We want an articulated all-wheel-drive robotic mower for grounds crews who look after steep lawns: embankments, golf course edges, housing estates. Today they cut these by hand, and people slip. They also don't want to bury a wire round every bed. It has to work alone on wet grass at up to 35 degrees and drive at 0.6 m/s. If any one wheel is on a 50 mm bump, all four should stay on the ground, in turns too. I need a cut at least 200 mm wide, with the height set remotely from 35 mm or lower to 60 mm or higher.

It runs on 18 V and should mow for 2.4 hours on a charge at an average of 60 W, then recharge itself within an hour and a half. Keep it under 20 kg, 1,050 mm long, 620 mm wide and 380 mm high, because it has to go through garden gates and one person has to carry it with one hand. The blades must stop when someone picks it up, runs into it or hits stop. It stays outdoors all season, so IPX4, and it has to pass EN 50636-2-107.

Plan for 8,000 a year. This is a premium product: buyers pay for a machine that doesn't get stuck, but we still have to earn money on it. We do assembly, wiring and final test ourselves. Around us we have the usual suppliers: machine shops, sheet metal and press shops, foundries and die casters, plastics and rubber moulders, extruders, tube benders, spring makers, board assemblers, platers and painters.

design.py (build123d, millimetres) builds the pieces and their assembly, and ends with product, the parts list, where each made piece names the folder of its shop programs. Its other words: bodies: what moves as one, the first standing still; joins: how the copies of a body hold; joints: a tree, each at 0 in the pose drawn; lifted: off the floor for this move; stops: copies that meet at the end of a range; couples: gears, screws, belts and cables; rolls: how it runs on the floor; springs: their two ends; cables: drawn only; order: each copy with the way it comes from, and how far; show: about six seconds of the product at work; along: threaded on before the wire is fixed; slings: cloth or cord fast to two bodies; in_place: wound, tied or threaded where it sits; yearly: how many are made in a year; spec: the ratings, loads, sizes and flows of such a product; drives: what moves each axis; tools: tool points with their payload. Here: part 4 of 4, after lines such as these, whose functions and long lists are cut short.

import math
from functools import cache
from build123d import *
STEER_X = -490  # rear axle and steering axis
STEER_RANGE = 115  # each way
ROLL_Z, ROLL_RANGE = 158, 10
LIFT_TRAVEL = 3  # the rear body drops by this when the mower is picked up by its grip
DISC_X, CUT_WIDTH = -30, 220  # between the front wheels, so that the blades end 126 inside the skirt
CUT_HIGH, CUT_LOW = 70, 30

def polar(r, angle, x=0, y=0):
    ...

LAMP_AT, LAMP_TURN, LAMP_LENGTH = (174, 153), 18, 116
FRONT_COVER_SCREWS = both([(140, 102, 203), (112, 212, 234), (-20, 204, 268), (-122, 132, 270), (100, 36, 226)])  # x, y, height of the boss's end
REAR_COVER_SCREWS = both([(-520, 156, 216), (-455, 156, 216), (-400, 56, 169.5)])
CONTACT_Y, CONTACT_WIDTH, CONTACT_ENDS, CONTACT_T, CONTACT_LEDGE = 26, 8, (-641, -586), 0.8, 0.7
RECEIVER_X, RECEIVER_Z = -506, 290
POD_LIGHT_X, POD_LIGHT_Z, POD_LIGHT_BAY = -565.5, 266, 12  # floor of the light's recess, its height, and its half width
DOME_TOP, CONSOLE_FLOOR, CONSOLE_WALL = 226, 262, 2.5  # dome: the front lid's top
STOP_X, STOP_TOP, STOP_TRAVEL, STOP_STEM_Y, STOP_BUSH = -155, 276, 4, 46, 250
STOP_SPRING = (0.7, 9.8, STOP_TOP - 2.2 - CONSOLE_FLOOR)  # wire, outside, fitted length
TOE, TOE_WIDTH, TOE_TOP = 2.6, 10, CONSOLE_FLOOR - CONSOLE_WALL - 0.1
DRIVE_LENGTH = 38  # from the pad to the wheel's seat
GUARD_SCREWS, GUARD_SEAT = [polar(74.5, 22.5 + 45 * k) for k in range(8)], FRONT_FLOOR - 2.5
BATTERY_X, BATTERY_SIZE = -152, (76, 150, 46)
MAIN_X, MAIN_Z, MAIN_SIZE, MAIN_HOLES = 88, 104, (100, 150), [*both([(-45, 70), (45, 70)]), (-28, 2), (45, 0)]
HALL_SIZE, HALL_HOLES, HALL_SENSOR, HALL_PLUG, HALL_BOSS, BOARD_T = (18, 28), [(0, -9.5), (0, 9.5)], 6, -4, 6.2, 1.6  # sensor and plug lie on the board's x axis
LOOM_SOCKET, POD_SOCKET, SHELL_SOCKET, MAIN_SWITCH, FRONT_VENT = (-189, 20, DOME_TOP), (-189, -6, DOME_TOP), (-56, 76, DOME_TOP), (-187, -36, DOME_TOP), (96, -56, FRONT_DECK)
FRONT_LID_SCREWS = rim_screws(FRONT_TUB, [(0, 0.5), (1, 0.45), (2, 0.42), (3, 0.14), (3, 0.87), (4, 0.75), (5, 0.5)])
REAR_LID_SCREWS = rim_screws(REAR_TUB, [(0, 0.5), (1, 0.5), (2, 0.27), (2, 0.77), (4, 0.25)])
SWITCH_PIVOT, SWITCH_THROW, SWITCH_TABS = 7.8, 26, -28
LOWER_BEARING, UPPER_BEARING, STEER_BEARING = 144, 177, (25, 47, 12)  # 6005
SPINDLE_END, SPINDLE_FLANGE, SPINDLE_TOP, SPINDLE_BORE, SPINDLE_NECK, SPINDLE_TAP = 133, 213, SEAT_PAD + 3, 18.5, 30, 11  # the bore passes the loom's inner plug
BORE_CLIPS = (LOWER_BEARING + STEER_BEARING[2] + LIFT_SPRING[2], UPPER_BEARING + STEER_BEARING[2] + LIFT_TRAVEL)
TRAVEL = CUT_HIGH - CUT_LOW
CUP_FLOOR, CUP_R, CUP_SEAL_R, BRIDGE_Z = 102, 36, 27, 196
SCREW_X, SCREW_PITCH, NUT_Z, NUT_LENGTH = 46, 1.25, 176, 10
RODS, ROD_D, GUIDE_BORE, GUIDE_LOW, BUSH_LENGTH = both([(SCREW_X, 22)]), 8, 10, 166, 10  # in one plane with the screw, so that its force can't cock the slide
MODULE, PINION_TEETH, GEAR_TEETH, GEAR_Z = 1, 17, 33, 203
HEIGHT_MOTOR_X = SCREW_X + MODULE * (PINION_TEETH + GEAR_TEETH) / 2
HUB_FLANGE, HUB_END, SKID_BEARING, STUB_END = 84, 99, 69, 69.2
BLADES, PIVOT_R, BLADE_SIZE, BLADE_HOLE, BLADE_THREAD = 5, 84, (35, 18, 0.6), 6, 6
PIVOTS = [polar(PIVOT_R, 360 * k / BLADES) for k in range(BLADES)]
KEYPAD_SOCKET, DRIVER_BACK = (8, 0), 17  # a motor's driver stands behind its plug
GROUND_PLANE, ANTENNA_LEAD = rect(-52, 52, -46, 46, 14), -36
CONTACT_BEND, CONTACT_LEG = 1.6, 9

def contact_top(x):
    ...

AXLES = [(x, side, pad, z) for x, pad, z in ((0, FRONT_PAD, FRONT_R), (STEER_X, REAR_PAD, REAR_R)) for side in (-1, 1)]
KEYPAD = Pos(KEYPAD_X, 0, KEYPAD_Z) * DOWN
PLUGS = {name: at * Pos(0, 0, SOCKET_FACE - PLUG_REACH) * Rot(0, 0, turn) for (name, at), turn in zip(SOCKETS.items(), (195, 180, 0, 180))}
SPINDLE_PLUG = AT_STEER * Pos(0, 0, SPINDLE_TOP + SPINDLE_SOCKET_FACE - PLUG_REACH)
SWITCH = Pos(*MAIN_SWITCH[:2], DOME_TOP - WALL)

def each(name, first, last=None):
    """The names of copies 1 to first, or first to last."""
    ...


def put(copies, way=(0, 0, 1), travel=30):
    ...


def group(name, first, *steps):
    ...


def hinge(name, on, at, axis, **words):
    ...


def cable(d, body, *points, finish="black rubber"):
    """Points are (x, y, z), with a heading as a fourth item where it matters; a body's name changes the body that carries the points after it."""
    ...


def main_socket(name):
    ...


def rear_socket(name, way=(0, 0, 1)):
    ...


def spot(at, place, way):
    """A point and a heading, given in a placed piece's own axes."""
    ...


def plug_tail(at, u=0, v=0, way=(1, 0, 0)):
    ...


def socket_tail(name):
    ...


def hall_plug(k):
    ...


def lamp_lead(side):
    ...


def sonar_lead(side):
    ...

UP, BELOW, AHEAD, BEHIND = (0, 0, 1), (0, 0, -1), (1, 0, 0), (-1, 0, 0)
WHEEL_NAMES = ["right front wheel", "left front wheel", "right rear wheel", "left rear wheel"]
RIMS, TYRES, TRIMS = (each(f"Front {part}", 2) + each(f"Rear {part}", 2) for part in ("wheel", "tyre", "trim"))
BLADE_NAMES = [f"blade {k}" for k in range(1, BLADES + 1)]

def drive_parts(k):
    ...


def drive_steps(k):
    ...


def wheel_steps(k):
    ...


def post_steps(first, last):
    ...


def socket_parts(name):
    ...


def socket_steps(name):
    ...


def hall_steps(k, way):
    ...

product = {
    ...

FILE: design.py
    # Each shell floats a few millimetres on its sprung posts, and is listed with its chassis
    "bodies": {
        "front": ["Front tub-1"],
        **{name: [RIMS[k - 1], TYRES[k - 1], TRIMS[k - 1], *(f"{part}-{k}" for part in ("Wheel shaft", "Wheel motor output", "Wheel hub", "Wheel washer", "Wheel nut", "Hub cap")), *each("Wheel bearing inner", 2 * k - 1, 2 * k)]
           for k, name in enumerate(WHEEL_NAMES, 1)},
        "steer": each("Steering bearing outer", 2),
        "knuckle": ["Knuckle-1", "Steering seal-1", "Hall board-4", *each("Bore circlip", 2), *each("Hall board screw", 7, 8), *each("Roll pin", 2), *each("Roll pad", 2)],
        "rear": ["Rear tub-1", "Rear cord-1", "Rear lid-1", "Rear board-1", "Rear shell-1", "Rear cover-1", "Rear bumper-1", "Boot-1", "Boot tie-1", "Lift magnet-2", "Hall board-3", *each("Hall board screw", 5, 6),
                 *socket_parts("Charge"), "Charge plug-1", "Vent-2", "Heat spreader-1", *each("Thermal pad", 2),
                 *each("Rear lid screw", len(REAR_LID_SCREWS)), *each("Rear board screw", 4), *each("Rear cover screw", len(REAR_COVER_SCREWS)), *each("Rear bumper screw", 4), *each("Charging contact", 2),
                 *each("Roll bush", 2), *each("Roll block", 2), *each("Block screw", 4), *drive_parts(3), *drive_parts(4),
                 *(copy for part in ("Post foot", "Post screw", "Post spring", "Post head", "Shell grommet") for copy in each(part, 5, 8))],
        "cup": ["Motor cup-1", "Height nut-1", "Home magnet-1", "Cup O-ring-1", "Blade motor-1", "Bellows-1", "Bellows tie-1", *each("Blade motor screw", 3), *each("Guide bush", 4)],
        "lead screw": ["Lead screw-1", "Screw gear-1"],
        "pinion": ["Pinion-1", "Height motor shaft-1"],
        "disc": ["Blade disc-1", "Disc hub-1", "Blade motor shaft-1", "Hub set screw-1", "Skid washer-1", "Skid bearing screw-1", *each("Disc screw", 3), *each("Blade insert", BLADES), *each("Blade screw", BLADES), *each("Skid bearing inner", 2)],
        "skid plate": ["Skid plate-1", "Skid housing-1", "Skid cover-1", *each("Skid screw", 3), *each("Skid bearing outer", 2)],
        **{name: [copy] for name, copy in zip(BLADE_NAMES, each("Blade", BLADES))},
        "stop button": ["Stop button-1", *each("Stop magnet", 2), *each("Stop washer", 2), *each("Stop screw", 2)],
        "main switch": ["Main switch lever-1"],
    },
    # The brass inserts, the height nut among them, are melted in, not pressed; the boot holds by its stretch; "glue" is adhesive tape under lamps, pads, vents, heat spreader, receiver and antenna
    # All screws in metal threads carry a locking patch, which isn't drawn
    "joins": [
        *([f"Wheel bearing inner-{n}", f"Wheel shaft-{(n + 1) // 2}", "press"] for n in range(1, 9)), *([f"Shaft seal-{k}", f"Drive housing-{k}", "press"] for k in range(1, 5)),
        *([tread, rim, "overmould"] for tread, rim in zip(TYRES, RIMS)), *([cap, trim, "snap"] for cap, trim in zip(each("Hub cap", 4), TRIMS)), *([copy, "Height frame-1", "press"] for copy in each("Guide rod", 2)),
        *([copy, "Skid housing-1", "press"] for copy in each("Skid bearing outer", 2)), *([hub, rim, "press"] for hub, rim in zip(each("Wheel hub", 4), RIMS)), *([copy, "Motor cup-1", "press"] for copy in each("Guide bush", 4)),
        ["Height nut-1", "Motor cup-1", "press"], ["Pinion-1", "Height motor shaft-1", "press"], ["Screw gear-1", "Lead screw-1", "press"], ["Home magnet-1", "Motor cup-1", "glue"],
        *([copy, "Blade disc-1", "press"] for copy in each("Blade insert", BLADES)), *([copy, "Front lid-1", "press"] for copy in each("Arm insert", 4)),
        *([f"Post spring-{k}", f"Post {end}-{k}", "press"] for k in range(1, 9) for end in ("foot", "head")), *([f"Shell grommet-{k}", f"Post head-{k}", "snap"] for k in range(1, 9)),
        *([f"Lamp lens-{k}", "Front shell-1", "glue"] for k in (1, 2)), *([f"Lamp potting-{k}", f"Lamp {part}-{k}", "glue"] for k in (1, 2) for part in ("lens", "board")), *([copy, "Front cover-1", "glue"] for copy in each("Sonar", 2)),
        ["Lift magnet-1", "Front shell-1", "glue"], ["Lift magnet-2", "Rear shell-1", "glue"], *([copy, "Rear shell-1", "glue"] for copy in each("Charging contact", 2)),
        ["Vent-1", "Front lid-1", "glue"], ["Vent-2", "Rear lid-1", "glue"], ["Heat spreader-1", "Rear tub-1", "glue"], *([copy, "Heat spreader-1", "glue"] for copy in each("Thermal pad", 2)),
        ["Start key-1", "Console-1", "snap"], *([copy, "Battery clamp-1", "glue"] for copy in each("Battery pad", 2)), ["Key magnet-1", "Start key-1", "press"], *([copy, "Stop button-1", "glue"] for copy in each("Stop magnet", 2)),
        ["Pod light-1", "Pod neck-1", "glue"], ["Receiver-1", "Ground plane-1", "glue"], ["Antenna-1", "Ground plane-1", "glue"], ["Pod lid-1", "Pod tray-1", "snap"],
        ["Boot-1", "Rear lid-1", "press"], ["Boot tie-1", "Boot-1", "clamp"], ["Bellows tie-1", "Bellows-1", "clamp"],
        ["Stop pin-1", "Spindle-1", "press"], ["Steering seal-1", "Knuckle-1", "press"], ["Angle magnet-1", "Spindle-1", "glue"], *([copy, "Knuckle-1", "press"] for copy in each("Roll pin", 2)),
        *([copy, "Knuckle-1", "glue"] for copy in each("Roll pad", 2)), *([f"Roll bush-{k}", f"Roll block-{k}", "press"] for k in (1, 2)),
    ],
    "joints": [
        *(hinge(name, "front", (x, side * (pad + DRIVE_LENGTH), z), (0, 1, 0)) for name, (x, side, pad, z) in zip(WHEEL_NAMES[:2], AXLES)),
        hinge("steer", "front", (STEER_X, 0, UPPER_BEARING), UP, range=[-STEER_RANGE, STEER_RANGE]),
        {"name": "lift", "type": "slide", "on": "steer", "moves": "knuckle", "at": [STEER_X, 0, UPPER_BEARING], "axis": list(UP), "range": [-LIFT_TRAVEL, 0], "lifted": True},
        hinge("rear roll", "knuckle", (STEER_X, 0, ROLL_Z), AHEAD, moves="rear", range=[-ROLL_RANGE, ROLL_RANGE], holds_by="load"),
        *(hinge(name, "rear", (x, side * (pad + DRIVE_LENGTH), z), (0, 1, 0)) for name, (x, side, pad, z) in zip(WHEEL_NAMES[2:], AXLES[2:])),
        {"name": "cutting height", "type": "slide", "on": "front", "moves": "cup", "at": [DISC_X, 0, GUIDE_LOW], "axis": list(UP), "range": [-TRAVEL, 0]},
        hinge("lead screw", "front", (DISC_X + SCREW_X, 0, NUT_Z), UP), hinge("pinion", "front", (DISC_X + HEIGHT_MOTOR_X, 0, GEAR_Z), UP),
        hinge("disc", "cup", (DISC_X, 0, CUP_FLOOR), UP), hinge("skid plate", "disc", (DISC_X, 0, SKID_BEARING + 5), UP),
        *(hinge(name, "disc", (DISC_X + x, y, CUT_HIGH), UP, slack=True) for name, (x, y) in zip(BLADE_NAMES, PIVOTS)),
        {"name": "stop button", "type": "slide", "on": "front", "moves": "stop button", "at": [STOP_X, 0, CONSOLE_FLOOR], "axis": list(UP), "range": [-STOP_TRAVEL, 0]},
        hinge("main switch", "front", (SWITCH * Pos(0, 0, SWITCH_PIVOT)).position, AHEAD, range=[0, SWITCH_THROW], holds_by=["Main switch-1", "Main switch lever-1"]),
    ],
    "stops": [
        *({"joint": "steer", "at": side * STEER_RANGE, "between": ["Knuckle-1", "Stop pin-1"]} for side in (-1, 1)),
        {"joint": "lift", "at": 0, "between": ["Knuckle-1", "Steering bearing outer-1"]}, {"joint": "lift", "at": -LIFT_TRAVEL, "between": ["Bore circlip-2", "Steering bearing outer-2"]},
        {"joint": "rear roll", "at": ROLL_RANGE, "between": ["Rear lid-1", "Roll pad-1"]}, {"joint": "rear roll", "at": -ROLL_RANGE, "between": ["Rear lid-1", "Roll pad-2"]},
        {"joint": "cutting height", "at": 0, "between": ["Motor cup-1", "Height bridge-1"]}, {"joint": "cutting height", "at": -TRAVEL, "between": ["Motor cup-1", "Height frame-1"]},
        {"joint": "stop button", "at": 0, "between": ["Stop washer-1", "Console-1"]}, {"joint": "stop button", "at": -STOP_TRAVEL, "between": ["Stop button-1", "Console-1"]},
    ],
    "couples": [
        {"follows": "lead screw", "drive": "cutting height", "ratio": -360 / SCREW_PITCH, "between": ["Lead screw-1", "Height nut-1"]},
        {"follows": "pinion", "drive": "lead screw", "ratio": -GEAR_TEETH / PINION_TEETH, "between": ["Pinion-1", "Screw gear-1"]},
    ],
    "springs": [
        *({"copy": f"Stop spring-{k}", "from": ["front", [STOP_X, y, CONSOLE_FLOOR]], "to": ["stop button", [STOP_X, y, CONSOLE_FLOOR + STOP_SPRING[2]]]} for k, y in ((1, -STOP_STEM_Y), (2, STOP_STEM_Y))),
        {"copy": "Lift spring-1", "from": ["steer", [STEER_X, 0, LOWER_BEARING + STEER_BEARING[2]]], "to": ["knuckle", [STEER_X, 0, BORE_CLIPS[0]]]},
    ],
    "slings": [["Bellows-1", "front", "cup"], ["Boot-1", "rear", "knuckle"]],
    "drives": [
        *({"joint": name, "by": [f"Wheel motor-{k}", f"Wheel motor output-{k}"], "rated": 4.5, "peak": 9, "speed": 360} for k, name in enumerate(WHEEL_NAMES, 1)),
        {"joint": "disc", "by": ["Blade motor-1", "Blade motor shaft-1"], "rated": 0.15, "peak": 0.3, "speed": 15000},
        {"joint": "cutting height", "by": ["Height motor-1", "Height motor shaft-1"], "rated": 100, "peak": 250, "speed": 2},
    ],
    "tools": [{"on": "Blade disc-1", "at": [DISC_X, 0, CUT_HIGH], "payload_kg": 0}],
    "rolls": {"along": list(AHEAD), "wheels": [list(pair) for pair in zip(WHEEL_NAMES, TYRES)]},
    # Rails: 18 V from the battery (8 Ah, 25 A peak) through a 25 A fuse and the main switch; behind them a 10 A fuse for the loom and a self-resetting 0.2 A one for the lamps;
    # 5 V 1 A and 3.3 V from converters on each of the two large boards; 21 V 7 A from the dock, by the two contacts, a 10 A fuse, a two-way transistor switch and a shunt on the rear board, and the loom.
    # The rear board's converters take from the pack or from the dock, whichever is higher, so that the dock wakes a mower whose pack has shut off.
    # Main board: three three-phase drivers (2.8 A, 5.6 A peak; each gives speed pulses) for the front wheel motors and the blade motor, each cable with three phases and five Hall wires;
    # a bridge (limited to 0.9 A) and two encoder inputs for the height motor; a two-wire bus each for the home and the front shell's sensor; inputs for both sonars and the keypad; a switch for the lamps; the receiver's serial line.
    # Rear board: two such drivers for the rear wheel motors; a two-wire bus each for the rear shell's sensor and the steering sensor, which also sees the lift. The loom carries 18 V, ground, CAN and the run line.
    # A latch on the keypad board holds the run line high. Only the start key sets it; either end of the stop button, a lost magnet and a loss of power clear it, and either controller can pull the line low (lift, tilt).
    # Gates pass a controller's commands only while that line is high: otherwise all five three-phase drivers short their motors, which brakes wheels and disc, and the height bridge is off. There is no holding brake.
    # Each cable is drawn round; the leads of the lids' sockets and of the spindle's are loose wires in a sleeve, long enough to be plugged in under the raised lid and to twist in the spindle
    "cables": [
        cable(6, "front", main_socket("battery"), (30, 66, 138), (-10, 74, 140, BEHIND), (-60, 74, 134), (BATTERY_X + BATTERY_SIZE[0] / 2, 56, 122, BEHIND), finish="red rubber"),
        *(cable(3.5, "front", main_socket("switch"), (74 + v, 30, 152), (66 + v, -44, 160), (20, -72 - v, 160), (-60, -76 - v, 158), (-150, -62 - v, 158), spot(SWITCH, (0, -v, SWITCH_TABS - 12), UP), spot(SWITCH, (0, -v, SWITCH_TABS), UP),
                finish="red rubber") for v in (-4.8, 4.8)),
        *(cable(5, "front", main_socket(name), (21, side * 106, 130, (-1, side * 0.4, 0))) for name, side in (("right wheel", -1), ("left wheel", 1))),
        cable(5, "front", main_socket("blade"), (44, -48, 144), (14, -64, 178), (-24, -70, 204), (-54, -48, 217), "cup", (DISC_X - 24, -12, 190, BELOW), (DISC_X - 20, -10, 165, BELOW)),
        cable(3, "front", main_socket("height"), (54, -38, 124), (46, -12, 128), (DISC_X + HEIGHT_MOTOR_X, 0, BRIDGE_Z - 50, UP)),
        cable(3, "front", main_socket("home"), (100, 62, 150), (50, 60, 176), (20, 62, 194), (2, 60, 213), (-20, 47, 220.5), hall_plug(2)),
        cable(3, "front", main_socket("lift"), (116, 36, 132), (88, 32, 136), (78, 8, 138), (100, -4, 146), hall_plug(1)),
        cable(4, "front", main_socket("keypad"), (114, 0, 132), (70, 48, 158), (10, 70, 182), (-50, 62, 186), (-98, 22, 186), spot(KEYPAD, (*KEYPAD_SOCKET, BOARD_T + 1), BELOW)),
        cable(5, "front", main_socket("shell"), (122, -32, 152), (90, 30, 168), (50, 82, 174), (-20, 90, 176), (*SHELL_SOCKET[:2], 206, UP), socket_tail("Shell")),
        cable(7, "front", main_socket("loom"), (46, 40, 148), (14, 72, 164), (-50, 84, 166), (-130, 78, 158), (-178, 48, 162), (*LOOM_SOCKET[:2], 200, UP), socket_tail("Loom")),
        cable(4, "front", main_socket("pod"), (112, 72, 140), (50, 94, 156), (-40, 100, 156), (-104, 62, 150), (-164, 6, 160), (*POD_SOCKET[:2], 196, UP), socket_tail("Pod")),
        cable(3, "front", plug_tail(PLUGS["Shell"], 1.6, -1.6), (4, 80, 235), (36, 86, 229), (70, 96, 212), *lamp_lead(1)),
        cable(3, "front", plug_tail(PLUGS["Shell"], -1.6, -1.6), (8, 66, 234), (52, 46, 232), (78, 0, 212), (84, -60, 208), *lamp_lead(-1)),
        cable(3, "front", plug_tail(PLUGS["Shell"], 1.6, 1.6), (-8, 82, 242), (4, 92, 232), *sonar_lead(1)),
        cable(3, "front", plug_tail(PLUGS["Shell"], -1.6, 1.6), (8, 62, 236), (46, 30, 232), (50, -20, 231), (28, -70, 231), *sonar_lead(-1)),
        cable(7, "front", plug_tail(PLUGS["Loom"]), (-250, 5, 251), (-310, 4, 266, BEHIND), (-408, 0, 266, BEHIND), (-441, 0, 250.3, (-1, 0, -1.28)), plug_tail(SPINDLE_PLUG, way=BEHIND)),
        cable(7, "front", (STEER_X, 0, SPINDLE_TOP - 8, BELOW), (STEER_X, 0, SPINDLE_END + 2, BELOW), "rear", (-518, 0, 107, BEHIND), (-528, 0, 107, BEHIND), (-547, 0, 99.3, (-1, 0, -1)), rear_socket("loom", BELOW)),
        cable(4, "front", plug_tail(PLUGS["Pod"]), (-250, -5, 251), (-310, -5, 266, BEHIND), (-410, -7, 266, BEHIND), (-470, -4, 258, BEHIND), (-490, 1, 257, BEHIND), (RECEIVER_X, 2, 273, UP), (RECEIVER_X, 2, RECEIVER_Z - 7, UP)),
        cable(2, "front", (POD_LIGHT_X + 9, 0, POD_LIGHT_Z, AHEAD), (-522, -2, 262, AHEAD), (RECEIVER_X - 3, -3, 274, UP), (RECEIVER_X - 3, -3, RECEIVER_Z - 7, UP)),
        cable(1.5, "front", (RECEIVER_X - 22, 0, RECEIVER_Z + 6.5, BEHIND), (RECEIVER_X - 28, 0, RECEIVER_Z + 7, BEHIND), (RECEIVER_X + ANTENNA_LEAD, 0, RECEIVER_Z + 0.5, BELOW),
              (RECEIVER_X - 28, 0, RECEIVER_Z - 6, AHEAD), (RECEIVER_X - 20, 0, RECEIVER_Z - 5.5, AHEAD)),
        *(cable(5, "rear", rear_socket(name), (-548, side * 54, 112, AHEAD), (STEER_X - 21, side * 54, 108, AHEAD)) for name, side in (("right wheel", -1), ("left wheel", 1))),
        cable(3, "rear", rear_socket("angle"), (-566, -8, 118, AHEAD), "knuckle", (-536, -3, 118, AHEAD), hall_plug(4)),
        cable(3, "rear", rear_socket("lift"), (-590, -26, 102), (-578, -52, 112), (-560, -40, 122), (-570, -10, 128), hall_plug(3)),
        cable(5, "rear", rear_socket("charge"), (-570, 22, 112), (-548, 56, 122, (0, 1, 0)), (-564, 74, 122, BEHIND), (-580, 58, 123, (0, -1, 0.1)), socket_tail("Charge")),
        *(cable(3, "rear", plug_tail(PLUGS["Charge"], side * 1.6), (-634 + side * 2, 38, 156, BELOW), (-634 + side * 2, 30, 110), (-634 + side * 2, -4, 96), (-634 + side * 2, -32, 116), (-636 + side * 2, -26, 166),
                (-638, side * 20 - 6, 196), (CONTACT_ENDS[0], side * CONTACT_Y, contact_top(CONTACT_ENDS[0]) - CONTACT_LEG, UP), finish=colour) for side, colour in ((-1, "black rubber"), (1, "red rubber"))),
    ],
    "order": [
        {"put": ["Front tub-1"]}, *drive_steps(1), *drive_steps(2), put("Battery-1", UP, 90), group("clamp", "Battery clamp-1", put(each("Battery pad", 2), BELOW)), put("@clamp", UP, 60), put(each("Clamp screw", 2)),
        put("Main board-1", UP, 80), put(each("Main board screw", len(MAIN_HOLES))), put("Height frame-1", UP, 60), put(each("Frame screw", 4)), put(each("Guide rod", 2)),
        group("cup", "Motor cup-1", put("Height nut-1", BELOW), put(each("Guide bush", 2), BELOW), put(each("Guide bush", 3, 4)), put("Home magnet-1"), put("Cup O-ring-1", UP, 100), put(["Blade motor-1", "Blade motor shaft-1"], UP, 120), put(each("Blade motor screw", 3), BELOW),
              put("Disc hub-1", BELOW), put("Hub set screw-1", AHEAD, 40), put("Lead screw-1", UP, 80)), put("@cup", UP, 140),
        group("bridge", "Height bridge-1", put(["Height motor-1", "Height motor shaft-1"], BELOW), put(each("Height motor screw", 2)), *hall_steps(2, UP)), put("@bridge", UP, 70),
        put(each("Bridge screw", 2)), put("Screw gear-1"), put("Pinion-1"), put("Bellows-1", BELOW, 50), {"put": ["Bellows tie-1"], "in_place": "tied"},
        put("Disc guard-1", BELOW), put(each("Guard screw", len(GUARD_SCREWS)), BELOW), put("Front cord-1"),
        group("front lid", "Front lid-1", put(each("Arm insert", 4)), put("Vent-1"), *socket_steps("Loom"), *socket_steps("Pod"), *socket_steps("Shell"),
              {"group": "main switch", "steps": [{"put": ["Main switch-1", "Main switch lever-1"]}, put("Switch O-ring-1")]},
              {"put": ["@main switch"], "path": [[0, 0, -12.5], [0, -3, 0], [0, 0, -30]]}, {"put": ["Switch nut-1"], "path": [[0, 0, 10], [0, 3, 0], [0, 0, 20]]},
              put("Keypad board-1", BELOW), put(each("Keypad screw", 4), BELOW), *hall_steps(1, BELOW)),
        put("@front lid", UP, 60), put(each("Front lid screw", len(FRONT_LID_SCREWS))), *post_steps(1, 4),
        *wheel_steps(1), *wheel_steps(2),
        group("front shell", "Front shell-1", put(each("Shell grommet", 4), BELOW), put("Lift magnet-1", BELOW),
              *(step for k, side in ((1, -1), (2, 1)) for step in (
                  group(f"lamp {k}", f"Lamp lens-{k}", put(f"Lamp board-{k}", (*polar(-1, side * LAMP_TURN), 0), 10), {"put": [f"Lamp potting-{k}"], "in_place": "poured"}), put(f"@lamp {k}"))),
              group("front cover", "Front cover-1", put(each("Sonar", 2), AHEAD, 15)), put("@front cover", UP, 60), put(each("Front cover screw", len(FRONT_COVER_SCREWS)), BELOW),
              put("Front bumper-1", BELOW, 100), put(each("Front bumper screw", 4), BELOW), put("Skirt-1", BELOW, 140), put(each("Skirt screw", 4), BELOW)), put("@front shell", UP, 190), put("Shell plug-1"),
        # The loom and the pod's cable are laid in the arm before the belly cover closes it; their plugs are screwed on from above.
        group("arm", "Link arm-1", put("Grip cover-1"), put(each("Grip screw", 4), BELOW), put("Belly cover-1", BELOW, 40), put(each("Belly screw", 4), BELOW)), put("@arm", UP, 70), put(each("Arm bolt", 4)),
        put(["Loom plug-1", "Pod plug-1"], UP, 10),
        group("console", "Console-1", put(each("Stop spring", 2)), group("stop button", "Stop button-1", put(each("Stop magnet", 2), BELOW)), put("@stop button", UP, 50), put(each("Stop washer", 2), BELOW), put(each("Stop screw", 2), BELOW)),
        put("@console", UP, 60), put(each("Console screw", 3)), {"put": ["Console panel-1"], "path": [[-TOE - 0.1, 0, 0], [0, 0, 30]]}, group("start key", "Start key-1", put("Key magnet-1", BELOW)), put("@start key", UP, 40),
        group("rear", "Rear tub-1", put("Heat spreader-1", UP, 100), put(each("Thermal pad", 2)), *drive_steps(3), *drive_steps(4), put("Rear board-1", UP, 80), put(each("Rear board screw", 4)),
              group("knuckle", "Knuckle-1", put("Roll pin-1", BEHIND), put("Roll pin-2", AHEAD), put(each("Roll pad", 2)), put(["Steering bearing inner-1", "Steering bearing outer-1"], UP, 70), put("Lift spring-1", UP, 60), put("Bore circlip-1", UP, 40),
                    put("Bearing spacer-1", UP, 60), put(["Steering bearing inner-2", "Steering bearing outer-2"]), put("Bore circlip-2"), put("Steering seal-1"),
                    group("spindle", "Spindle-1", put("Stop pin-1"), put("Roll cam-1", BELOW, 90), put("Spindle O-ring-1"), put("Spindle socket-1")), put("@spindle", UP, 90),
                    put("Shaft circlip-1", BELOW), put("Angle magnet-1", BELOW), *hall_steps(4, BELOW),
                    group("block 1", "Roll block-1", put("Roll bush-1", AHEAD)), put("@block 1", BEHIND), group("block 2", "Roll block-2", put("Roll bush-2", BEHIND)), put("@block 2", AHEAD)),
              put("@knuckle", UP, 40), put(each("Block screw", 4)), put("Rear cord-1"),
              group("rear lid", "Rear lid-1", put("Vent-2"), *socket_steps("Charge"), *hall_steps(3, BELOW)), {"put": ["@rear lid"], "path": [[0, 0, 18], [6, 0, 0], [0, 0, 80]]},
              put(each("Rear lid screw", len(REAR_LID_SCREWS))), put("Boot-1", UP, 50), {"put": ["Boot tie-1"], "in_place": "tied"}, *post_steps(5, 8),
              *wheel_steps(3), *wheel_steps(4), put("Charge plug-1"),
              group("rear shell", "Rear shell-1", put(each("Shell grommet", 5, 8), BELOW), put("Lift magnet-2", BELOW), put(each("Charging contact", 2)), put("Rear cover-1", UP, 50),
                    put(each("Rear cover screw", len(REAR_COVER_SCREWS)), BELOW), put("Rear bumper-1", BELOW, 60), put(each("Rear bumper screw", 4), BELOW)), put("@rear shell", UP, 170)),
        put("@rear", BELOW, 30), put(each("Spindle bolt", 4), UP, 60), put("Loom plug-2", UP, 10),
        group("pod neck", "Pod neck-1", put("Pod light-1", BEHIND)), put("@pod neck", UP, 60), put(each("Neck screw", 4), UP, 50), put("Pod tray-1"), put(each("Tray screw", 4)),
        group("receiver", "Ground plane-1", put("Antenna grommet-1"), put("Receiver-1", BELOW), put("Antenna-1")), put("@receiver"), put(each("Ground plane screw", 4)), put("Pod lid-1"),
        group("disc", "Blade disc-1", put(each("Blade insert", BLADES), BELOW),
              *(step for k in range(1, BLADES + 1) for step in (group(f"blade {k}", f"Blade screw-{k}", put(f"Blade-{k}")), put(f"@blade {k}", BELOW)))), put("@disc", BELOW), put(each("Disc screw", 3), BELOW),
        group("skid", "Skid housing-1", put(["Skid bearing inner-2", "Skid bearing outer-2"], BELOW), put(["Skid bearing inner-1", "Skid bearing outer-1"], BELOW)), put("@skid", BELOW),
        put("Skid washer-1", BELOW), put("Skid bearing screw-1", BELOW), put("Skid plate-1", BELOW), put("Skid cover-1", BELOW), put(each("Skid screw", 3), BELOW),
    ],
    "show": [
        {"move": {"cutting height": -30, "disc": 720}, "seconds": 1},
        {"move": {"roll": 500, "disc": 2880}, "seconds": 1.5, "steady": True}, {"light": True, "seconds": 0.2},
        {"move": {"steer": 60, "disc": 3960}, "seconds": 1},
        {"move": {"steer": -60, "disc": 5400}, "seconds": 1.3},
        {"move": {"steer": 0, "roll": 800, "disc": 6480}, "seconds": 1},
        {"move": {"stop button": -STOP_TRAVEL, "cutting height": 0}, "seconds": 0.6},
    ],
    "spec": {"size": [930, 550, 330], "grams": 18100, "volts": 18, "watts": 60, "run_hours": 2.4, "ip": 44},  # rated IPX4, with no figure for dust
}
